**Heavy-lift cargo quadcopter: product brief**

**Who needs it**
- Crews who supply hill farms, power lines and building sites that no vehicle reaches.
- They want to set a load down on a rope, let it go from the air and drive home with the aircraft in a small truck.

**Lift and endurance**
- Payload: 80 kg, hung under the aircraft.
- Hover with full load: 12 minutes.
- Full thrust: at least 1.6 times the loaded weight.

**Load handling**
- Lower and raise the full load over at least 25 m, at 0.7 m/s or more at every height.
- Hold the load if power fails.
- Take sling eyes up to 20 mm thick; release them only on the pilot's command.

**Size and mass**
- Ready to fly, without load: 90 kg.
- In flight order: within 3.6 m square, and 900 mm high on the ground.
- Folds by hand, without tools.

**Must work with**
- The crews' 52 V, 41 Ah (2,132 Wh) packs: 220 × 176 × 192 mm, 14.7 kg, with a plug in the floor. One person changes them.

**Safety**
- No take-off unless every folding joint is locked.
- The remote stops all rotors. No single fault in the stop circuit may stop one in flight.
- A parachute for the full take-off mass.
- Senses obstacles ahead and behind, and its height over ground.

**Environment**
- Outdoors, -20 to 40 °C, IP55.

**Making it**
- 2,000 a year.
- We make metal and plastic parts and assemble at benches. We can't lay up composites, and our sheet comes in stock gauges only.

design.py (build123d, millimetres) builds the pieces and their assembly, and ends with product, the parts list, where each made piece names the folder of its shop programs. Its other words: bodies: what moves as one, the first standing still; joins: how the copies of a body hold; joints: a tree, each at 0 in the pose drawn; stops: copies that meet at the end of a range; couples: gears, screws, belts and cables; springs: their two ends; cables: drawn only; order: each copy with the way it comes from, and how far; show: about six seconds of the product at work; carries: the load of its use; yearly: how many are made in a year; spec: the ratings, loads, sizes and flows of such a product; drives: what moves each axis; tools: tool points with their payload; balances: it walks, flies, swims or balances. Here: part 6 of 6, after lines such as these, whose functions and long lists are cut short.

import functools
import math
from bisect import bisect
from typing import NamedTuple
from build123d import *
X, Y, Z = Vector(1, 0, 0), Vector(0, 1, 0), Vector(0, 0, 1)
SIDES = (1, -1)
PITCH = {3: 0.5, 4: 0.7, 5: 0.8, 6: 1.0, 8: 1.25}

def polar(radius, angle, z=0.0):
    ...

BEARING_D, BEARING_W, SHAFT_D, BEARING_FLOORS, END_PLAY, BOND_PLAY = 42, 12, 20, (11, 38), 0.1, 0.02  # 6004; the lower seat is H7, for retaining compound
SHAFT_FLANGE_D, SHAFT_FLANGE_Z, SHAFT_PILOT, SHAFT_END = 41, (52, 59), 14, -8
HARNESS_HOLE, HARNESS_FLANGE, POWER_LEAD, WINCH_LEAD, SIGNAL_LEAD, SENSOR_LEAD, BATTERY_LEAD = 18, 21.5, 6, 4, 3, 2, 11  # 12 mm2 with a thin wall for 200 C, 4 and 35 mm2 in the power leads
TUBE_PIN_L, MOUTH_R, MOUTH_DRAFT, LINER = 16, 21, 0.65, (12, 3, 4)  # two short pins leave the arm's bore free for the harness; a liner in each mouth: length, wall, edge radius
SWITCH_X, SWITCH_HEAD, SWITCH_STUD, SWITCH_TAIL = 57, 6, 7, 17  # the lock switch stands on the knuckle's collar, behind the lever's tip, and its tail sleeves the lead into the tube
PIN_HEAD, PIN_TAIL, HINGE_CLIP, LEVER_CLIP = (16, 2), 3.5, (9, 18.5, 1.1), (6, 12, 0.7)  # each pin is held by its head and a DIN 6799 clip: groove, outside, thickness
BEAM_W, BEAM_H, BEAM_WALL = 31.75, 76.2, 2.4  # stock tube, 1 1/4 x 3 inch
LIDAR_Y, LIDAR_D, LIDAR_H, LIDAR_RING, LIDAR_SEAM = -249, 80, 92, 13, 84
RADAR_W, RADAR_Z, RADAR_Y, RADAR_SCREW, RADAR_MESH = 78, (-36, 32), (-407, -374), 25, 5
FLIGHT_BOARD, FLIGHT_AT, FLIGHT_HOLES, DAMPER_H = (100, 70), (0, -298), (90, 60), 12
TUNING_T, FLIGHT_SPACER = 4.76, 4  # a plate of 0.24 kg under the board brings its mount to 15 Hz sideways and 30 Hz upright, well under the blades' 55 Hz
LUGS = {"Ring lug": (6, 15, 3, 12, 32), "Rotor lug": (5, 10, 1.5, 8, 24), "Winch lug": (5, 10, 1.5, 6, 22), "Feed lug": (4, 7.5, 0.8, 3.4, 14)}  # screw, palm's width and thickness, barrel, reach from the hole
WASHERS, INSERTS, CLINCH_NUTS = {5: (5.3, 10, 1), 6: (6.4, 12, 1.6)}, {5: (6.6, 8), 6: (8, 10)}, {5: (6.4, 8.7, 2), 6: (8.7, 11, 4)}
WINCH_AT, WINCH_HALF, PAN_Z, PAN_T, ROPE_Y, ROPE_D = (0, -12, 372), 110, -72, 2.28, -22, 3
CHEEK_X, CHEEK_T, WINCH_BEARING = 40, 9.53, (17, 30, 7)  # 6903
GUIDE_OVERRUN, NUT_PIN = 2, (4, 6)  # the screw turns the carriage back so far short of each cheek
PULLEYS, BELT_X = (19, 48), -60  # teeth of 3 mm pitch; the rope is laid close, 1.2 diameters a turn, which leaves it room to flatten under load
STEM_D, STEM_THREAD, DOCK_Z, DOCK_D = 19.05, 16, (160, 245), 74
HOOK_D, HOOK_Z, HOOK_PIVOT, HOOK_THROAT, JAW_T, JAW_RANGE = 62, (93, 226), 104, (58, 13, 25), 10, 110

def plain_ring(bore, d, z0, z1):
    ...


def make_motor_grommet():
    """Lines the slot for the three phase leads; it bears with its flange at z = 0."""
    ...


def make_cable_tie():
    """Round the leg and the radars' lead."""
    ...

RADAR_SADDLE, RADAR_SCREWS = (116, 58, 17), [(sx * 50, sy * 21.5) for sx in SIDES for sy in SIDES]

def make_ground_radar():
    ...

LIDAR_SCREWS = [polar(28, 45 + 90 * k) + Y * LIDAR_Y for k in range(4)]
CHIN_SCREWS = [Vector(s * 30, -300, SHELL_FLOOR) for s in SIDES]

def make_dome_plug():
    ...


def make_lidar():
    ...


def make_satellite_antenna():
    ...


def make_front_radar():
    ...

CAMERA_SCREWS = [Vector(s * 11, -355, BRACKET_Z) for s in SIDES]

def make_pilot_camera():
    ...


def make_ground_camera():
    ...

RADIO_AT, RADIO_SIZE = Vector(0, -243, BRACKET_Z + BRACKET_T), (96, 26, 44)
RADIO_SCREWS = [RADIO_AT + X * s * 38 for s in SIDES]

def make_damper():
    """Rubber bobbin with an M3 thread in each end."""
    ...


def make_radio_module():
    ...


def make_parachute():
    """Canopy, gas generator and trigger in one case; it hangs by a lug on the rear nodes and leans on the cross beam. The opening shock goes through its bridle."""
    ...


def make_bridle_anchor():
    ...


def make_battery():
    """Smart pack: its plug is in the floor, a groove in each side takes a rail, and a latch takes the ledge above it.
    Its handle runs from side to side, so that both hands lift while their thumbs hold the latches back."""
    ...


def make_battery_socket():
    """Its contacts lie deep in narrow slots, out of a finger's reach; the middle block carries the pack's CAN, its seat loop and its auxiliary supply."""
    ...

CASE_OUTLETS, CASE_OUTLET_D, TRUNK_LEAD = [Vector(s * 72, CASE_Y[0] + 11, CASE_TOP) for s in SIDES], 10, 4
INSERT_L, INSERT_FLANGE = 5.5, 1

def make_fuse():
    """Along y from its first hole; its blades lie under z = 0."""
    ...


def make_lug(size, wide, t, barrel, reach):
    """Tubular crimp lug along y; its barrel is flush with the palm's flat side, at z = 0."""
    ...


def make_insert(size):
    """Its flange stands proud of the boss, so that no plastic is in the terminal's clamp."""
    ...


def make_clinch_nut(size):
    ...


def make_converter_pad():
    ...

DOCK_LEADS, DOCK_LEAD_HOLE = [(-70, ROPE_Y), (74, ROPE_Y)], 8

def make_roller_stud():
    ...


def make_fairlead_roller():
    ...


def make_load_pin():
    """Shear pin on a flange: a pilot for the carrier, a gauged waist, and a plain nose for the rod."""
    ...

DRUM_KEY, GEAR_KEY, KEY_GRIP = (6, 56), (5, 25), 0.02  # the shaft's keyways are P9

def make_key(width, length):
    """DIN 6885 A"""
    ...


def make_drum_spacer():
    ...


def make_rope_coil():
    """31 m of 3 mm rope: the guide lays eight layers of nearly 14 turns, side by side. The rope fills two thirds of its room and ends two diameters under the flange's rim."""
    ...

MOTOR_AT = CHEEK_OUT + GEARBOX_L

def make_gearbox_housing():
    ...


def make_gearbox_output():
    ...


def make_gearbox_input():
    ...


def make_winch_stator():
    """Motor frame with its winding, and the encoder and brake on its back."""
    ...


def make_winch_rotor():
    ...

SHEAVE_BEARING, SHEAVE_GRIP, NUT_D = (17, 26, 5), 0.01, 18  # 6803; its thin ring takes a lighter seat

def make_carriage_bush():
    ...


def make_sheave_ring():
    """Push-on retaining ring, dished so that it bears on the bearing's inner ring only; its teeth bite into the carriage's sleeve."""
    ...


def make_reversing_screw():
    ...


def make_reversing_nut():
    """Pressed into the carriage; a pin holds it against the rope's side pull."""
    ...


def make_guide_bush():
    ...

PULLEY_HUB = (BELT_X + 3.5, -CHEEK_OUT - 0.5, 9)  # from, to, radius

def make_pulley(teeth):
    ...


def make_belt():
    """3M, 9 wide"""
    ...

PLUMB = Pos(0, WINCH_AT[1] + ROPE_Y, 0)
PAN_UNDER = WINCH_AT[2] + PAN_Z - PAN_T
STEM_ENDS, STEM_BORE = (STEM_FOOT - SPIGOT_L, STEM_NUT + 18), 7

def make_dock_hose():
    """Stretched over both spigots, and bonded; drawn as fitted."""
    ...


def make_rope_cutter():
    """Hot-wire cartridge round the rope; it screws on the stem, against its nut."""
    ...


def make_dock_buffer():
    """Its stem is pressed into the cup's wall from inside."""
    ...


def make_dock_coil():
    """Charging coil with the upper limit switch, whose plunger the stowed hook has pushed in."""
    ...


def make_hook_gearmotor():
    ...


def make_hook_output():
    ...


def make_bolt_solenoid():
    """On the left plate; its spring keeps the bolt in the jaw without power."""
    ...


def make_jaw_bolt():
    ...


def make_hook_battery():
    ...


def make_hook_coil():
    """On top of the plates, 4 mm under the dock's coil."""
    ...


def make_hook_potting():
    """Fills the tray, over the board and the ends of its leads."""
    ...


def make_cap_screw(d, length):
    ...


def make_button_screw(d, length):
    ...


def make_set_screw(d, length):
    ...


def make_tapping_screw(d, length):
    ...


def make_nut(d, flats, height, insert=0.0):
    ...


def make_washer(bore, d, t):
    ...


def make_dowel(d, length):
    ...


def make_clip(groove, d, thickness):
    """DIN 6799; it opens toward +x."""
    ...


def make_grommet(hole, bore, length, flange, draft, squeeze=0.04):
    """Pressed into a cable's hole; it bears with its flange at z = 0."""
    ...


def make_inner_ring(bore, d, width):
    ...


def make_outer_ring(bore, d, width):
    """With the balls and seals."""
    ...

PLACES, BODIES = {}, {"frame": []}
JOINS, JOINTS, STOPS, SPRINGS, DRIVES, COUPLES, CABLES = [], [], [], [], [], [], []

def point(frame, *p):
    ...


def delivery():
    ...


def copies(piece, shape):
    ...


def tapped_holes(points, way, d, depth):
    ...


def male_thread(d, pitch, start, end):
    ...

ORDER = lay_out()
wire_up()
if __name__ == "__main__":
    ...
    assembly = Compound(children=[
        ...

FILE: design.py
        *copies("Ground radar", make_ground_radar()),  # Ground radar
        *copies("Lidar", make_lidar()),  # Lidar
        *copies("Satellite antenna", make_satellite_antenna()),  # Satellite antenna
        *copies("Front radar", make_front_radar()),  # Front radar
        *copies("Pilot camera", make_pilot_camera()),  # Pilot camera
        *copies("Ground camera", make_ground_camera()),  # Ground camera
        *copies("Radio module", make_radio_module()),  # Radio module
        *copies("Damper", make_damper()),  # Damper
        *copies("Parachute", make_parachute()),  # Parachute
        *copies("Bridle anchor", make_bridle_anchor()),  # Bridle anchor
        *copies("Battery", make_battery()),  # Battery
        *copies("Battery socket", make_battery_socket()),  # Battery socket
        *copies("Load pin", make_load_pin()),  # Load pin
        *copies("Drum bearing inner ring", make_inner_ring(*WINCH_BEARING)),  # Drum bearing inner ring
        *copies("Drum bearing outer ring", make_outer_ring(*WINCH_BEARING)),  # Drum bearing outer ring
        *copies("Sheave bearing inner ring", make_inner_ring(*SHEAVE_BEARING)),  # Sheave bearing inner ring
        *copies("Sheave bearing outer ring", make_outer_ring(*SHEAVE_BEARING)),  # Sheave bearing outer ring
        *copies("Key 6x56", make_key(*DRUM_KEY)),  # Key 6x56
        *copies("Key 5x25", make_key(*GEAR_KEY)),  # Key 5x25
        *copies("Drum spacer", make_drum_spacer()),  # Drum spacer
        *copies("Rope", make_rope_coil()),  # Rope
        *copies("Gearbox housing", make_gearbox_housing()),  # Gearbox housing
        *copies("Gearbox output", make_gearbox_output()),  # Gearbox output
        *copies("Gearbox input", make_gearbox_input()),  # Gearbox input
        *copies("Winch motor stator", make_winch_stator()),  # Winch motor stator
        *copies("Winch motor rotor", make_winch_rotor()),  # Winch motor rotor
        *copies("Reversing screw", make_reversing_screw()),  # Reversing screw
        *copies("Reversing nut", make_reversing_nut()),  # Reversing nut
        *copies("Sheave ring", make_sheave_ring()),  # Sheave ring
        *copies("Guide bush", make_guide_bush()),  # Guide bush
        *copies("Carriage bush", make_carriage_bush()),  # Carriage bush
        *copies("Drum pulley", make_pulley(PULLEYS[0])),  # Drum pulley
        *copies("Guide pulley", make_pulley(PULLEYS[1])),  # Guide pulley
        *copies("Guide belt", make_belt()),  # Guide belt
        *copies("Rope cutter", make_rope_cutter()),  # Rope cutter
        *copies("Roller stud", make_roller_stud()),  # Roller stud
        *copies("Fairlead roller", make_fairlead_roller()),  # Fairlead roller
        *copies("Dock coil", make_dock_coil()),  # Dock coil
        *copies("Dock buffer", make_dock_buffer()),  # Dock buffer
        *copies("Dock hose", make_dock_hose()),  # Dock hose
        *copies("Jaw gearmotor", make_hook_gearmotor()),  # Jaw gearmotor
        *copies("Jaw gearmotor output", make_hook_output()),  # Jaw gearmotor output
        *copies("Bolt solenoid", make_bolt_solenoid()),  # Bolt solenoid
        *copies("Jaw bolt", make_jaw_bolt()),  # Jaw bolt
        *copies("Hook battery", make_hook_battery()),  # Hook battery
        *copies("Hook coil", make_hook_coil()),  # Hook coil
        *copies("Hook potting", make_hook_potting()),  # Hook potting
        *copies("Board spacer", plain_ring(3.2, 6, 0, FLIGHT_SPACER)),  # Board spacer
        *copies("Ring lug", make_lug(*LUGS["Ring lug"])),  # Ring lug
        *copies("Clinch nut M5", make_clinch_nut(5)),  # Clinch nut M5
        *copies("Insert M5", make_insert(5)),  # Insert M5
        *copies("Clinch nut M6", make_clinch_nut(6)),  # Clinch nut M6
        *copies("Insert M6", make_insert(6)),  # Insert M6
        *copies("Rotor fuse", make_fuse()),  # Rotor fuse
        *copies("Winch fuse", make_fuse()),  # Winch fuse
        *copies("Rotor lug", make_lug(*LUGS["Rotor lug"])),  # Rotor lug
        *copies("Winch lug", make_lug(*LUGS["Winch lug"])),  # Winch lug
        *copies("Feed lug", make_lug(*LUGS["Feed lug"])),  # Feed lug
        *copies("Washer M6", make_washer(*WASHERS[6])),  # Washer M6
        *copies("Washer M5", make_washer(*WASHERS[5])),  # Washer M5
        *copies("Lock nut M5", make_nut(5, 8, 4.7, 1.5)),  # Lock nut M5
        *copies("Lock nut M6", make_nut(6, 10, 5.2, 1.8)),  # Lock nut M6
        *copies("Thin nut M10", make_nut(10, 16, 5)),  # Thin nut M10
        *copies("Thin nut M16", make_nut(16, 24, 8)),  # Thin nut M16
        *copies("Set screw M4x5, thread lock", make_set_screw(4, 5)),  # Set screw M4x5, thread lock
        *copies("Set screw M4x8, thread lock", make_set_screw(4, 8)),  # Set screw M4x8, thread lock
        *copies("Button screw M3x6, nylon patch", make_button_screw(3, 6)),  # Button screw M3x6, nylon patch
        *copies("Button screw M3x8, nylon patch", make_button_screw(3, 8)),  # Button screw M3x8, nylon patch
        *copies("Button screw M3x14, nylon patch", make_button_screw(3, 14)),  # Button screw M3x14, nylon patch
        *copies("Button screw M4x10, nylon patch", make_button_screw(4, 10)),  # Button screw M4x10, nylon patch
        *copies("Button screw M4x22, nylon patch", make_button_screw(4, 22)),  # Button screw M4x22, nylon patch
        *copies("Button screw M4x6, nylon patch", make_button_screw(4, 6)),  # Button screw M4x6, nylon patch
        *copies("Button screw M5x10, nylon patch", make_button_screw(5, 10)),  # Button screw M5x10, nylon patch
        *copies("Button screw M6x14, nylon patch", make_button_screw(6, 14)),  # Button screw M6x14, nylon patch
        *copies("Button screw M4x40, thread lock", make_button_screw(4, 40)),  # Button screw M4x40, thread lock
        *copies("Button screw M5x8, thread lock", make_button_screw(5, 8)),  # Button screw M5x8, thread lock
        *copies("Button screw M6x12, thread lock", make_button_screw(6, 12)),  # Button screw M6x12, thread lock
        *copies("Cap screw M4x16, thread lock", make_cap_screw(4, 16)),  # Cap screw M4x16, thread lock
        *copies("Cap screw M4x50, nylon patch", make_cap_screw(4, 50)),  # Cap screw M4x50, nylon patch
        *copies("Cap screw M4x80, thread lock", make_cap_screw(4, 80)),  # Cap screw M4x80, thread lock
        *copies("Cap screw M5x12, thread lock", make_cap_screw(5, 12)),  # Cap screw M5x12, thread lock
        *copies("Cap screw M5x20", make_cap_screw(5, 20)),  # Cap screw M5x20
        *copies("Cap screw M5x40", make_cap_screw(5, 40)),  # Cap screw M5x40
        *copies("Cap screw M5x40, thread lock", make_cap_screw(5, 40)),  # Cap screw M5x40, thread lock
        *copies("Cap screw M5x45, thread lock", make_cap_screw(5, 45)),  # Cap screw M5x45, thread lock
        *copies("Cap screw M6x12, thread lock", make_cap_screw(6, 12)),  # Cap screw M6x12, thread lock
        *copies("Cap screw M6x16, nylon patch", make_cap_screw(6, 16)),  # Cap screw M6x16, nylon patch
        *copies("Cap screw M6x20, thread lock", make_cap_screw(6, 20)),  # Cap screw M6x20, thread lock
        *copies("Pin 4x6", make_dowel(*NUT_PIN)),  # Pin 4x6
        *copies("Pin 5x16", make_dowel(5, TUBE_PIN_L)),  # Pin 5x16
        *copies("Pin 5x50", make_dowel(5, 50)),  # Pin 5x50
        *copies("Pin 5x55", make_dowel(5, 55)),  # Pin 5x55
        *copies("Pin 8x16", make_dowel(8, 16)),  # Pin 8x16
        *copies("Pin 8x28", make_dowel(8, 28)),  # Pin 8x28
        *copies("Clip 6", make_clip(*LEVER_CLIP)),  # Clip 6
        *copies("Clip 9", make_clip(*HINGE_CLIP)),  # Clip 9
        *copies("Tapping screw 2.9x13", make_tapping_screw(2.9, 13)),  # Tapping screw 2.9x13
        *copies("Tapping screw 4.2x9.5", make_tapping_screw(4.2, 9.5)),  # Tapping screw 4.2x9.5
        *copies("Cable tie", make_cable_tie()),  # Cable tie
        *copies("Converter pad", make_converter_pad()),  # Converter pad
        *copies("Motor grommet", make_motor_grommet()),  # Motor grommet
        *copies("Harness grommet", make_grommet(HARNESS_HOLE, 16, BEAM_WALL, HARNESS_FLANGE, 0)),  # Harness grommet
        *copies("Case grommet", make_grommet(CASE_OUTLET_D, TRUNK_LEAD, 3, 13, 3, 0.45)),  # Case grommet
        *copies("Dome plug", make_dome_plug()),  # Dome plug
        *copies("Pan grommet", make_grommet(DOCK_LEAD_HOLE, 5, PAN_T, 11, 0)),  # Pan grommet
    ])

product = {
    "name": "Heavy-lift cargo drone with coaxial rotors and winch",
    "yearly": 2000,
    "pieces": {
        "Frame node": {"folder": "frame_node", "material": "aluminium A380", "finish": "black paint"},
        "Side beam": {"folder": "side_beam", "material": "aluminium 6061-T6", "finish": "black anodised"},
        "Cross beam": {"folder": "cross_beam", "material": "aluminium 6061-T6", "finish": "black anodised"},
        "Hinge fork": {"folder": "hinge_fork", "material": "aluminium A380", "finish": "dark grey paint"},
        "Hinge knuckle": {"folder": "hinge_knuckle", "material": "aluminium A380", "finish": "dark grey paint"},
        "Mouth liner": {"folder": "mouth_liner", "material": "PA6", "finish": "black plastic"},
        "Lock lever": {"folder": "lock_lever", "material": "alloy steel 42CrMo4", "finish": "dark grey paint"},
        "Lever pin": {"folder": "lever_pin", "material": "stainless steel 420", "finish": "stainless steel"},
        "Safety catch": {"folder": "safety_catch", "material": "PA6-GF30", "finish": "#f08a30 plastic"},
        "Catch spring": {"folder": "catch_spring", "material": "stainless steel 304", "finish": "stainless steel"},
        "Antenna collar": {"folder": "antenna_collar", "material": "PA6-GF30", "finish": "dark grey plastic"},
        "Motor mount ccw": {"folder": "motor_mount_ccw", "material": "aluminium A380", "finish": "grey paint"},
        "Motor mount cw": {"folder": "motor_mount_cw", "material": "aluminium A380", "finish": "grey paint"},
        "Pod cover": {"folder": "pod_cover", "material": "ASA", "finish": "#dcdcdc plastic"},
        "Fold clip": {"folder": "fold_clip", "material": "acetal (POM)", "finish": "dark grey plastic"},
        "Controller case": {"folder": "controller_case", "material": "aluminium A380", "finish": "#55575a paint"},
        "Controller saddle": {"folder": "controller_saddle", "material": "PA6-GF30", "finish": "dark grey plastic"},
        "Controller gasket": {"folder": "controller_gasket", "material": "foam", "finish": "black rubber"},
        "Controller board": {"folder": "controller_board", "material": "FR4", "finish": "green"},
        "Motor base": {"folder": "motor_base", "material": "aluminium A380", "finish": "aluminium"},
        "Motor shaft": {"folder": "motor_shaft", "material": "stainless steel 420", "finish": "stainless steel", "threads": [male_thread(SHAFT_D, 1, SHAFT_END, -2)]},
        "Bearing spacer": {"folder": "bearing_spacer", "material": "aluminium 6061-T6", "finish": "aluminium"},
        "Motor can": {"folder": "motor_can", "material": "mild steel S235", "finish": "nickel"},
        "Motor bell": {"folder": "motor_bell", "material": "aluminium A380", "finish": "aluminium"},
        "Blade ccw": {"folder": "blade_ccw", "material": "PA6-GF30", "finish": "#464648 plastic"},
        "Blade cw": {"folder": "blade_cw", "material": "PA6-GF30", "finish": "#464648 plastic"},
        "Blade spar": {"folder": "blade_spar", "material": "stainless spring steel 301", "finish": "stainless steel"},
        "Blade bridge": {"folder": "blade_bridge", "material": "aluminium A380", "finish": "aluminium"},
        "Blade bolt": {"folder": "blade_bolt", "material": "bolt steel 23MnB4", "finish": "zinc steel"},
        "Right landing loop": {"folder": "right_loop", "material": "aluminium 6061-T6", "finish": "black paint"},
        "Left landing loop": {"folder": "left_loop", "material": "aluminium 6061-T6", "finish": "black paint"},
        "Leg socket": {"folder": "leg_socket", "material": "aluminium A380", "finish": "black paint"},
        "Leg plate": {"folder": "leg_plate", "material": "ASA", "finish": "white plastic"},
        "Front brace": {"folder": "front_brace", "material": "aluminium 6061-T6", "finish": "black anodised"},
        "Rear brace": {"folder": "rear_brace", "material": "aluminium 6061-T6", "finish": "black anodised"},
        "Tee front": {"folder": "tee_front", "material": "PA6-GF30", "finish": "black plastic"},
        "Tee back": {"folder": "tee_back", "material": "PA6-GF30", "finish": "black plastic"},
        "Radar saddle": {"folder": "radar_saddle", "material": "PA6-GF30", "finish": "black plastic"},
        "Nose bracket": {"folder": "nose_bracket", "material": "aluminium 5052-H32", "finish": "aluminium"},
        "Flight board": {"folder": "flight_board", "material": "FR4", "finish": "green"},
        "Tuning plate": {"folder": "tuning_plate", "material": "stainless steel 304", "finish": "stainless steel"},
        "Upper shell": {"folder": "upper_shell", "material": "ASA", "finish": "#c9cacc plastic"},
        "Lower shell": {"folder": "lower_shell", "material": "ASA", "finish": "#c9cacc plastic"},
        "Lidar ring": {"folder": "lidar_ring", "material": "ASA", "finish": "#f0a050 plastic"},
        "Distribution case": {"folder": "distribution_case", "material": "aluminium A380", "finish": "#2c2c2e paint"},
        "Distribution lid": {"folder": "distribution_lid", "material": "PA6-GF30", "finish": "dark grey plastic"},
        "Lid gasket": {"folder": "lid_gasket", "material": "foam", "finish": "black rubber"},
        "Entry seal top": {"folder": "entry_seal_top", "material": "rubber EPDM", "finish": "black rubber"},
        "Entry seal upper": {"folder": "entry_seal_upper", "material": "rubber EPDM", "finish": "black rubber"},
        "Entry seal lower": {"folder": "entry_seal_lower", "material": "rubber EPDM", "finish": "black rubber"},
        "Entry seal bottom": {"folder": "entry_seal_bottom", "material": "rubber EPDM", "finish": "black rubber"},
        "Bus bar": {"folder": "bus_bar", "material": "copper", "finish": "tin"},
        "Fuse holder": {"folder": "fuse_holder", "material": "PA6-GF30 V0", "finish": "black plastic"},
        "Return bar": {"folder": "return_bar", "material": "copper", "finish": "tin"},
        "Power board": {"folder": "power_board", "material": "FR4", "finish": "green"},
        "Deck": {"folder": "deck", "material": "aluminium 5052-H32", "finish": "black anodised"},
        "Battery latch": {"folder": "battery_latch", "material": "PA6", "finish": "black plastic"},
        "Battery rail": {"folder": "battery_rail", "material": "PA6-GF30", "finish": "black plastic"},
        "Right carrier": {"folder": "right_carrier", "material": "aluminium 5052-H32", "finish": "black anodised"},
        "Left carrier": {"folder": "left_carrier", "material": "aluminium 5052-H32", "finish": "black anodised"},
        "Pan": {"folder": "pan", "material": "aluminium 5052-H32", "finish": "black anodised"},
        "Winch cover": {"folder": "winch_cover", "material": "ASA", "finish": "#222224 plastic"},
        "Right cheek": {"folder": "right_cheek", "material": "aluminium 6061-T6", "finish": "aluminium"},
        "Left cheek": {"folder": "left_cheek", "material": "aluminium 6061-T6", "finish": "aluminium"},
        "Hanger rod": {"folder": "hanger_rod", "material": "aluminium 7075-T6", "finish": "black anodised"},
        "Guide rod": {"folder": "guide_rod", "material": "stainless steel 303", "finish": "stainless steel"},
        "Drum shaft": {"folder": "drum_shaft", "material": "stainless steel 420", "finish": "stainless steel"},
        "Drum half": {"folder": "drum_half", "material": "aluminium A380", "finish": "aluminium"},
        "Guide carriage": {"folder": "guide_carriage", "material": "aluminium A380", "finish": "aluminium"},
        "Sheave": {"folder": "sheave", "material": "aluminium 6061-T6", "finish": "aluminium"},
        "Belt guard": {"folder": "belt_guard", "material": "ASA", "finish": "#222224 plastic"},
        "Stem plate": {"folder": "stem_plate", "material": "aluminium 6061-T6", "finish": "aluminium"},
        "Fairlead bracket": {"folder": "fairlead_bracket", "material": "stainless steel 304", "finish": "stainless steel"},
        "Fairlead post": {"folder": "fairlead_post", "material": "stainless steel 304", "finish": "stainless steel"},
        "Dock stem": {"folder": "dock_stem", "material": "stainless steel 303", "finish": "blackened steel", "threads": [male_thread(STEM_THREAD, 1.5, STEM_ENDS[1], PAN_UNDER + 3)]},
        "Dock cup": {"folder": "dock_cup", "material": "PA6-GF30", "finish": "#444446 plastic"},
        "Hook plate": {"folder": "hook_plate", "material": "stainless steel 304", "finish": "stainless steel"},
        "Jaw": {"folder": "jaw", "material": "stainless steel 316", "finish": "stainless steel"},
        "Jaw shaft": {"folder": "jaw_shaft", "material": "stainless steel 303", "finish": "stainless steel"},
        "Hook spacer": {"folder": "hook_spacer", "material": "aluminium 6061-T6", "finish": "aluminium"},
        "Hook case": {"folder": "hook_case", "material": "cast steel", "finish": "#444446 paint"},
        "Hook cover": {"folder": "hook_cover", "material": "cast steel", "finish": "#444446 paint"},
        "Hook cap": {"folder": "hook_cap", "material": "PA6-GF30", "finish": "#444446 plastic"},
        "Hook tray": {"folder": "hook_tray", "material": "ASA", "finish": "#222224 plastic"},
        "Hook board": {"folder": "hook_board", "material": "FR4", "finish": "green"},
        "Front stub tube": {"bought": "roll-wrapped carbon fibre tube 45 x 40, cut and drilled, 241 long", "finish": "black", "material": "carbon fibre", "grams": 124},
        "Rear stub tube": {"bought": "roll-wrapped carbon fibre tube 45 x 40, cut and drilled, 311 long", "finish": "black", "material": "carbon fibre", "grams": 160},
        "Front arm tube": {"bought": "roll-wrapped carbon fibre tube 45 x 40, cut and drilled, 569 long", "finish": "black", "material": "carbon fibre", "grams": 294},
        "Rear arm tube": {"bought": "roll-wrapped carbon fibre tube 45 x 40, cut and drilled, 499 long", "finish": "black", "material": "carbon fibre", "grams": 258},
        "Hinge bush": {"bought": "flanged plain bush 12 x 14 x 10", "finish": "bronze", "material": "phosphor bronze", "grams": 5},
        "Hinge pin": {"bought": "hardened and ground hinge pin 12 x 78.5 with head and ring groove", "finish": "stainless steel", "material": "stainless steel 420", "grams": 71},
        "Lock pin": {"bought": "hardened dowel pin ISO 8734 C1, 8 x 55", "finish": "stainless steel", "material": "stainless steel 420", "grams": 21},
        "Lever magnet": {"bought": "MAGNET 3x1.5"},
        "Catch pivot": {"bought": "shoulder screw ISO 7379, 5 x 25, M4", "finish": "stainless steel", "material": "stainless steel 304", "grams": 6, "threads": [male_thread(4, PITCH[4], -31, -25)]},
        "Lock switch": {"bought": "Hall proximity switch M5, 3.3 V", "finish": "black plastic", "grams": 2, "threads": [male_thread(5, PITCH[5], -SWITCH_STUD, 0)]},
        "Rod antenna": {"bought": "dipole antenna 2.4 and 5.8 GHz, M5 stud", "finish": "dark grey plastic", "grams": 18, "threads": [male_thread(5, PITCH[5], 6, 0)]},
        "Stator": {"bought": "frameless outrunner motor 103 x 40, 52 V, 60 rpm/V, 5 kW, 42 poles of N45SH", "finish": "#38261c paint", "material": "electrical steel M270-35A", "grams": 1135},
        "Magnet ring": {"bought": "frameless outrunner motor 103 x 40, 52 V, 60 rpm/V, 5 kW, 42 poles of N45SH", "finish": "nickel", "material": "steel", "grams": 195},
        "Motor bearing inner ring": {"bought": "BEARING 6004"},
        "Motor bearing outer ring": {"bought": "BEARING 6004"},
        "Lock nut": {"bought": "self-locking bearing nut KM 4, M20 x 1", "finish": "zinc steel", "material": "steel", "grams": 19, "threads": [{**male_thread(SHAFT_D, 1, -6, 0), "male": False}]},
        "Blade spring": {"bought": "disc spring DIN 2093, 25 x 12.2 x 0.7", "finish": "stainless steel", "material": "stainless spring steel 301", "grams": 2},
        "Blade washer": {"bought": "polymer thrust washer 12 x 24 x 1.5", "finish": "dark grey plastic", "material": "acetal (POM)", "grams": 0.7},
        "Blade bush": {"bought": "hardened plain bush 12 x 16 x 14, greased", "finish": "stainless steel", "material": "stainless steel 420", "grams": 9.5},
        "Blade cap washer": {"bought": "large washer ISO 7093-1, 6.4 x 18 x 1.6", "finish": "stainless steel", "material": "stainless steel 304", "grams": 2.8},
        "Thermal pad": {"bought": "soft thermal pad 36 x 45 x 1.5, 5 W/m K, self-adhesive", "finish": "grey rubber", "material": "silicone", "grams": 7},
        "Phase plug": {"bought": "sealed three-pole plug 150 A, keyed, with latch", "finish": "#c4c4c4 plastic", "material": "PA6", "grams": 40},
        "Phase socket": {"bought": "sealed three-pole panel socket 150 A, keyed", "finish": "#c4c4c4 plastic", "material": "PA6", "grams": 28},
        "Supply plug": {"bought": "blind-mate board plug, two poles 150 A and ten signal contacts, keyed", "finish": "black plastic", "material": "brass C360", "grams": 11},
        "Supply socket": {"bought": "blind-mate socket, two floating poles 150 A and ten signal contacts, keyed", "finish": "black plastic", "grams": 12},
        "Arm lead seal": {"bought": "sealing insert 15 mm for leads of 6, 6 and 3 mm", "finish": "black rubber", "material": "rubber", "grams": 0.5},
        "Switch lead seal": {"bought": "sealing insert 15 mm for leads of 6, 6, 3 and 2 mm", "finish": "black rubber", "material": "rubber", "grams": 0.5},
        "Winch lead seal": {"bought": "sealing insert 15 mm for leads of 4, 4, 3 and 3 mm", "finish": "black rubber", "material": "rubber", "grams": 0.6},
        "Rear radar": {"bought": "rear radar 24 GHz, 12 V 18 W", "finish": "black plastic", "grams": 420, "threads": tapped_holes([(x, y, 0) for x, y in RADAR_SCREWS], Z, 4, 8)},
        "Ground radar": {"bought": "radar altimeter 24 GHz, 12 V 3 W", "finish": "black plastic", "grams": 160},
        "Lidar": {"bought": "lidar 12 V 10 W, with its window", "finish": "#dedede plastic", "grams": 620, "threads": tapped_holes([p - Y * LIDAR_Y for p in LIDAR_SCREWS], Z, 4, 9)},
        "Satellite antenna": {"bought": "helical RTK satellite antenna, M10 stud", "finish": "#c9cacc plastic", "grams": 45, "threads": [male_thread(10, 1.5, -10, 0)]},
        "Front radar": {"bought": "front radar 24 GHz, 12 V 23 W", "finish": "black plastic", "grams": 330, "threads": tapped_holes([(s * RADAR_SCREW, RADAR_Y[1], 0) for s in SIDES], -Y, 4, 9)},
        "Pilot camera": {"bought": "pilot camera 12 V 3 W", "finish": "#28282a plastic", "grams": 110, "threads": tapped_holes(CAMERA_SCREWS, -Z, 4, 9)},
        "Ground camera": {"bought": "downward stereo camera 12 V 4 W", "finish": "#28282a plastic", "grams": 210, "threads": tapped_holes(CHIN_SCREWS, -Z, 4, 9)},
        "Radio module": {"bought": "vision computer with video radio and RTK receiver, 12 V 12 W, three Ethernet ports, sockets for outside antennas", "finish": "aluminium", "grams": 220, "threads": tapped_holes([p - RADIO_AT for p in RADIO_SCREWS], Z, 4, 9)},

        "Damper": {"bought": "silicone gel bobbin 8 x 12, M3 both ends, 0.6 N/mm in shear and 2.5 N/mm along its axis", "finish": "grey rubber", "grams": 2, "threads": tapped_holes([(0, 0, 0)], Z, 3, DAMPER_H)},
        "Parachute": {"bought": "parachute module 200 kg, with its own cell and a four-leg bridle", "finish": "dark grey plastic", "grams": 4000},
        "Bridle anchor": {"bought": "anchor plate M6, 10 kN", "finish": "blackened steel", "material": "stainless steel 316", "grams": 11},
        "Battery": {"bought": "smart lithium battery 52 V 41 Ah 2132 Wh, with protection, thermistors, fuse, CAN, a fused 5 A auxiliary outlet and a main switch that shuts only when seated", "finish": "#3c3d40 plastic", "grams": 14700},
        "Battery socket": {"bought": "blind-mate battery socket 400 A, touch-proof, with two floating poles and six signal contacts", "finish": "black plastic", "grams": 190, "threads": tapped_holes([(s * 38, 0, 0) for s in SIDES], Z, 5, 12)},
        "Load pin": {"bought": "flanged load-measuring pin 10 mm, 2 kN, with amplifier", "finish": "blackened steel", "material": "stainless steel 304", "grams": 26},
        "Drum bearing inner ring": {"bought": "BEARING 6903"},
        "Drum bearing outer ring": {"bought": "BEARING 6903"},
        "Sheave bearing inner ring": {"bought": "BEARING 6803"},
        "Sheave bearing outer ring": {"bought": "BEARING 6803"},
        "Key 6x56": {"bought": "parallel key DIN 6885 A 6 x 6 x 56", "finish": "steel", "material": "steel C45", "grams": 16},
        "Key 5x25": {"bought": "parallel key DIN 6885 A 5 x 5 x 25", "finish": "steel", "material": "steel C45", "grams": 5},
        "Drum spacer": {"bought": "shim ring 20 x 22 x 2", "finish": "steel", "material": "steel", "grams": 1},
        "Rope": {"bought": "heat-set braided HMPE rope 3 mm, 31 m, 15 kN", "finish": "grey rope", "material": "rope", "grams": 210},
        "Gearbox housing": {"bought": "planetary gearbox 80 mm, 25:1, 60 N m rated, 120 N m peak, hollow output with two keyways", "finish": "aluminium", "grams": 720, "threads": tapped_holes([polar(33, 90 * k, MOTOR_AT) for k in range(4)], -Z, 5, 12)},
        "Gearbox output": {"bought": "planetary gearbox 80 mm, 25:1, 60 N m rated, 120 N m peak, hollow output with two keyways", "finish": "steel", "material": "steel", "grams": 320},
        "Gearbox input": {"bought": "planetary gearbox 80 mm, 25:1, 60 N m rated, 120 N m peak, hollow output with two keyways", "finish": "steel", "material": "steel", "grams": 40},
        "Winch motor stator": {"bought": "brushless servo motor 52 V 1.5 kW 2.6 N m 5500 rpm, with absolute encoder and power-off brake 4 N m", "finish": "black paint", "grams": 1150},
        "Winch motor rotor": {"bought": "brushless servo motor 52 V 1.5 kW 2.6 N m 5500 rpm, with absolute encoder and power-off brake 4 N m", "finish": "steel", "material": "steel", "grams": 420},
        "Reversing screw": {"bought": "self-reversing lead screw 13 x 9, stroke 49.5, with nut", "finish": "stainless steel", "material": "stainless steel 304", "grams": 100},
        "Reversing nut": {"bought": "self-reversing lead screw 13 x 9, stroke 49.5, with nut", "finish": "bronze", "material": "phosphor bronze", "grams": 18},
        "Sheave ring": {"bought": "push-on retaining ring for a 17 mm shaft", "finish": "stainless steel", "material": "stainless spring steel 301", "grams": 1},
        "Guide bush": {"bought": "flanged plain bush 10 x 12 x 10", "finish": "bronze", "material": "phosphor bronze", "grams": 4},
        "Carriage bush": {"bought": "PTFE-lined plain bush 12 x 14 x 25", "finish": "bronze", "material": "phosphor bronze", "grams": 8},
        "Drum pulley": {"bought": "toothed pulley 3M, 19 teeth", "finish": "aluminium", "material": "aluminium 6061-T6", "grams": 9, "threads": tapped_holes([(sum(PULLEY_HUB[:2]) / 2, 0, PULLEY_HUB[2])], -Z, 4, 4)},
        "Guide pulley": {"bought": "toothed pulley 3M, 48 teeth", "finish": "aluminium", "material": "aluminium 6061-T6", "grams": 53, "threads": tapped_holes([(sum(PULLEY_HUB[:2]) / 2, 0, PULLEY_HUB[2])], -Z, 4, 4)},
        "Guide belt": {"bought": "toothed belt 318-3M, 9 wide, 3 mm pitch", "finish": "black rubber", "material": "rubber", "grams": 8},
        "Rope cutter": {"bought": "hot-wire rope cutter 3.7 V 20 W, with its own cell and thermal fuse", "finish": "black paint", "grams": 45, "threads": [{**male_thread(STEM_THREAD, 1.5, 0, 11), "male": False}]},
        "Roller stud": {"bought": "stud roller 16 x 26 on sealed needles, stainless, M6", "finish": "stainless steel", "material": "stainless steel 420", "grams": 13, "threads": [male_thread(6, PITCH[6], -13, -1.5)]},
        "Fairlead roller": {"bought": "stud roller 16 x 26 on sealed needles, stainless, M6", "finish": "stainless steel", "material": "stainless steel 420", "grams": 27},
        "Dock coil": {"bought": "wireless charging coil 12 V 10 W with limit switch", "finish": "black plastic", "material": "PA6", "grams": 45},
        "Dock buffer": {"bought": "push-in rubber buffer 7 x 2 for a 5 mm hole", "finish": "black rubber", "material": "rubber", "grams": 0.1},
        "Dock hose": {"bought": "braided EPDM hose 13 x 19, 44 long", "finish": "black rubber", "material": "rubber EPDM", "grams": 9},
        "Jaw gearmotor": {"bought": "waterproof geared servo motor 7.4 V 3 W, IP67, with a self-locking worm and a potentiometer", "finish": "steel", "grams": 38},
        "Jaw gearmotor output": {"bought": "waterproof geared servo motor 7.4 V 3 W, IP67, with a self-locking worm and a potentiometer", "finish": "brass", "grams": 6},
        "Bolt solenoid": {"bought": "potted locking solenoid 7.4 V 4 W, IP67, 4.5 mm stroke, sprung out", "finish": "zinc steel", "grams": 16},
        "Jaw bolt": {"bought": "potted locking solenoid 7.4 V 4 W, IP67, 4.5 mm stroke, sprung out", "finish": "stainless steel", "material": "stainless steel 420", "grams": 3},
        "Hook battery": {"bought": "potted lithium pack 7.4 V 0.7 Ah, IP67, with protection, thermistor and charger", "finish": "blue plastic", "grams": 34},
        "Hook coil": {"bought": "potted wireless charging coil 42 mm with ferrite and receiver, 5 W", "finish": "black plastic", "grams": 9},
        "Hook potting": {"bought": "two-part soft polyurethane potting compound, 18 ml", "finish": "grey rubber", "material": "rubber", "grams": 18},
        "Board spacer": {"bought": "nylon spacer 3.2 x 6 x 4", "finish": "white plastic", "material": "PA6", "grams": 0.1},
        "Ring lug": {"bought": "tubular crimp lug M6, 35 mm2", "finish": "tin", "material": "copper", "grams": 16},
        "Clinch nut M5": {"bought": "CLINCH M5"},
        "Insert M5": {"bought": "flanged heat-set insert M5 x 6.5", "finish": "brass", "material": "brass C360", "grams": 1, "threads": tapped_holes([(0, 0, 0)], Z, 5, INSERT_FLANGE + INSERT_L)},
        "Clinch nut M6": {"bought": "CLINCH M6"},
        "Insert M6": {"bought": "flanged heat-set insert M6 x 6.5", "finish": "brass", "material": "brass C360", "grams": 1.4, "threads": tapped_holes([(0, 0, 0)], Z, 6, INSERT_FLANGE + INSERT_L)},
        "Rotor fuse": {"bought": "bolt-down MIDI fuse 70 V 150 A, breaks 2.5 kA", "finish": "black plastic", "grams": 4.5},
        "Winch fuse": {"bought": "bolt-down MIDI fuse 70 V 40 A, breaks 2.5 kA", "finish": "black plastic", "grams": 4.5},
        "Rotor lug": {"bought": "tubular crimp lug M5, 12 mm2", "finish": "tin", "material": "copper", "grams": 5.5},
        "Winch lug": {"bought": "tubular crimp lug M5, 4 mm2", "finish": "tin", "material": "copper", "grams": 3.5},
        "Feed lug": {"bought": "tubular crimp lug M4, 1 mm2", "finish": "tin", "material": "copper", "grams": 0.7},
        "Washer M6": {"bought": "ISO7089 M6"},
        "Washer M5": {"bought": "ISO7089 M5"},
        "Lock nut M5": {"bought": "ISO7040 M5", "finish": "blackened steel"},
        "Lock nut M6": {"bought": "ISO7040 M6"},
        "Thin nut M10": {"bought": "ISO4035 M10"},
        "Thin nut M16": {"bought": "ISO4035 M16x1.5"},
        "Set screw M4x5, thread lock": {"bought": "ISO4026 M4x5"},
        "Set screw M4x8, thread lock": {"bought": "ISO4026 M4x8"},
        "Button screw M3x6, nylon patch": {"bought": "ISO7380 M3x6"},
        "Button screw M3x8, nylon patch": {"bought": "ISO7380 M3x8"},
        "Button screw M3x14, nylon patch": {"bought": "ISO7380 M3x14"},
        "Button screw M4x10, nylon patch": {"bought": "ISO7380 M4x10"},
        "Button screw M4x22, nylon patch": {"bought": "ISO7380 M4x22"},
        "Button screw M4x6, nylon patch": {"bought": "ISO7380 M4x6"},
        "Button screw M5x10, nylon patch": {"bought": "ISO7380 M5x10"},
        "Button screw M6x14, nylon patch": {"bought": "ISO7380 M6x14"},
        "Button screw M4x40, thread lock": {"bought": "ISO7380 M4x40"},
        "Button screw M5x8, thread lock": {"bought": "ISO7380 M5x8"},
        "Button screw M6x12, thread lock": {"bought": "ISO7380 M6x12"},
        "Cap screw M4x16, thread lock": {"bought": "ISO4762 M4x16", "finish": "blackened steel"},
        "Cap screw M4x50, nylon patch": {"bought": "ISO4762 M4x50"},
        "Cap screw M4x80, thread lock": {"bought": "ISO4762 M4x80"},
        "Cap screw M5x12, thread lock": {"bought": "ISO4762 M5x12"},
        "Cap screw M5x20": {"bought": "ISO4762 M5x20"},
        "Cap screw M5x40": {"bought": "ISO4762 M5x40"},
        "Cap screw M5x40, thread lock": {"bought": "ISO4762 M5x40"},
        "Cap screw M5x45, thread lock": {"bought": "ISO4762 M5x45"},
        "Cap screw M6x12, thread lock": {"bought": "ISO4762 M6x12"},
        "Cap screw M6x16, nylon patch": {"bought": "ISO4762 M6x16"},
        "Cap screw M6x20, thread lock": {"bought": "ISO4762 M6x20"},
        "Pin 4x6": {"bought": "ISO2338 4x6"},
        "Pin 5x16": {"bought": "ISO2338 5x16"},
        "Pin 5x50": {"bought": "ISO2338 5x50"},
        "Pin 5x55": {"bought": "ISO2338 5x55"},
        "Pin 8x16": {"bought": "ISO2338 8x16"},
        "Pin 8x28": {"bought": "ISO2338 8x28"},
        "Clip 6": {"bought": "DIN6799 6"},
        "Clip 9": {"bought": "DIN6799 9"},
        "Tapping screw 2.9x13": {"bought": "TAPPING 2.9x13", "finish": "blackened steel"},
        "Tapping screw 4.2x9.5": {"bought": "TAPPING 4.2x9.5", "finish": "blackened steel"},
        "Cable tie": {"bought": "cable tie 4.8 x 200", "finish": "black plastic", "material": "PA6", "grams": 1},
        "Converter pad": {"bought": "thermal pad 14 round x 1.5, 3 W/m K, self-adhesive", "finish": "grey rubber", "material": "silicone", "grams": 0.5},
        "Motor grommet": {"bought": "oval cable grommet 22 x 9.5", "finish": "black rubber", "material": "rubber", "grams": 0.3},
        "Harness grommet": {"bought": "cable grommet 18 x 16", "finish": "black rubber", "material": "rubber", "grams": 0.4},
        "Case grommet": {"bought": "sealing grommet 10 x 4, IP67, stretched over its cable", "finish": "black rubber", "material": "rubber", "grams": 0.3},
        "Dome plug": {"bought": "blanking plug for a 4.5 mm hole", "finish": "black rubber", "material": "rubber", "grams": 0.1},
        "Pan grommet": {"bought": "cable grommet 8 x 5", "finish": "black rubber", "material": "rubber", "grams": 0.2},
    },
    "bodies": BODIES,
    "joins": JOINS,
    "joints": JOINTS,
    "stops": STOPS,
    "couples": COUPLES,
    "springs": SPRINGS,
    "drives": DRIVES,
    # Rails
    #   52 V (44 to 60), 410 A in loaded hover, 1,100 A for seconds: two packs, each with its own switch, fuse and protection; 35 mm2 from each socket to the two bus bars.
    #     A pack reports charge, current, temperature and trips by CAN. It shuts its switch on command only: when both packs are seated and within 1 V of each other.
    #     Every branch has a fuse on the plus bar: 150 A for each rotor and 40 A for the winch.
    #   12 V, about 8 A: the power board's two converters of 5 A. Each has its own 3 A fuse, and draws through diodes on the auxiliary outlet of either pack, which has a 10 A fuse in the pack.
    #     One feeds the nose by the right trunk; the other feeds the rear, the winch and the left trunk, each by a fuse of its own.
    #     Either converter alone keeps up the flight controller, the radio module, the stop loop and the parachute's trigger.
    #   3.3 V: a regulator on each board; each sensor lead has a fuse.
    #   7.4 V, 1 A: the hook's own pack, charged through the coils of dock and hook. The parachute and the rope cutter each have a cell of their own.
    # Loads
    #   Eight rotor motors, 51 A from the bars in loaded hover, 76 A at their rating and 140 A for seconds: each has a controller board, a pair of 12 mm2 leads from the bars, a CAN lead from the power board, and three phase leads of 12 mm2.
    #   Four arm lock switches: each by its own lead inside the arm tube to that arm's upper controller, which reports it by CAN.
    #   Winch motor, 29 A rated, 50 A peak: the ninth controller board, with its pair from the bars, its CAN lead, three phase leads and the encoder's lead.
    #   Winch brake (12 V, 1 A, shut without power), four load pins, dock coil with limit switch, cutter trigger, parachute trigger: the power board, each by its own lead.
    #   Rear and ground radar: 12 V and CAN from the power board, along the right rear leg.
    #   Lidar, front radar, two cameras, radio module: 12 V and a control line from the flight board, which the two trunk cables feed. Lidar and cameras send their data by Ethernet to the radio module's computer.
    #   Four antennas: the radio module, by coaxial leads.
    #   Jaw motor, its potentiometer and the bolt's solenoid: the hook board, commanded by the flight board's 868 MHz radio.
    # CAN: one bus, with 120 ohms on the flight board and 120 on the power board, where its branches meet.
    # Stop: a floating loop of two wires in each CAN lead lights an optocoupler on each controller, which shuts its gate drivers after 10 ms. Each arm's branch has its own diode and resistor.
    #   On the remote's stop, or before it fires the parachute, the power board switches both ends of the loop and lets the brake close. A parachute that fires by itself drives the loop from its own cell.
    #   No one broken wire, short, stuck pin or dead board stops a rotor. An open arm lock keeps the aircraft from arming.
    # A cable of several cores is drawn as one, and the small plugs of the signal cables are left out
    "cables": CABLES,
    "order": ORDER,
    "tools": [{"on": "Hook plate-1", "at": point(PLUMB, 0, 0, HOOK_THROAT[0] - HOOK_THROAT[1]), "payload_kg": 80}],
    "balances": True,
    "show": delivery(),
    "carries": [{"on": ["Jaw-1"], "newtons": 785}],
    # The controllers, the distribution case and each electric part of the hook are sealed. The nose is vented at the back: there the IP rating rests on the flight board's conformal coat and on sealed plugs, which are not drawn
    "spec": {"grams": 90000, "volts": 52, "watts": 21000, "run_hours": 0.2, "ip": 55, "size": [None, None, 780], "use": "aircraft, outdoor", "celsius": [-20, 40], "rpm": 1660},
}
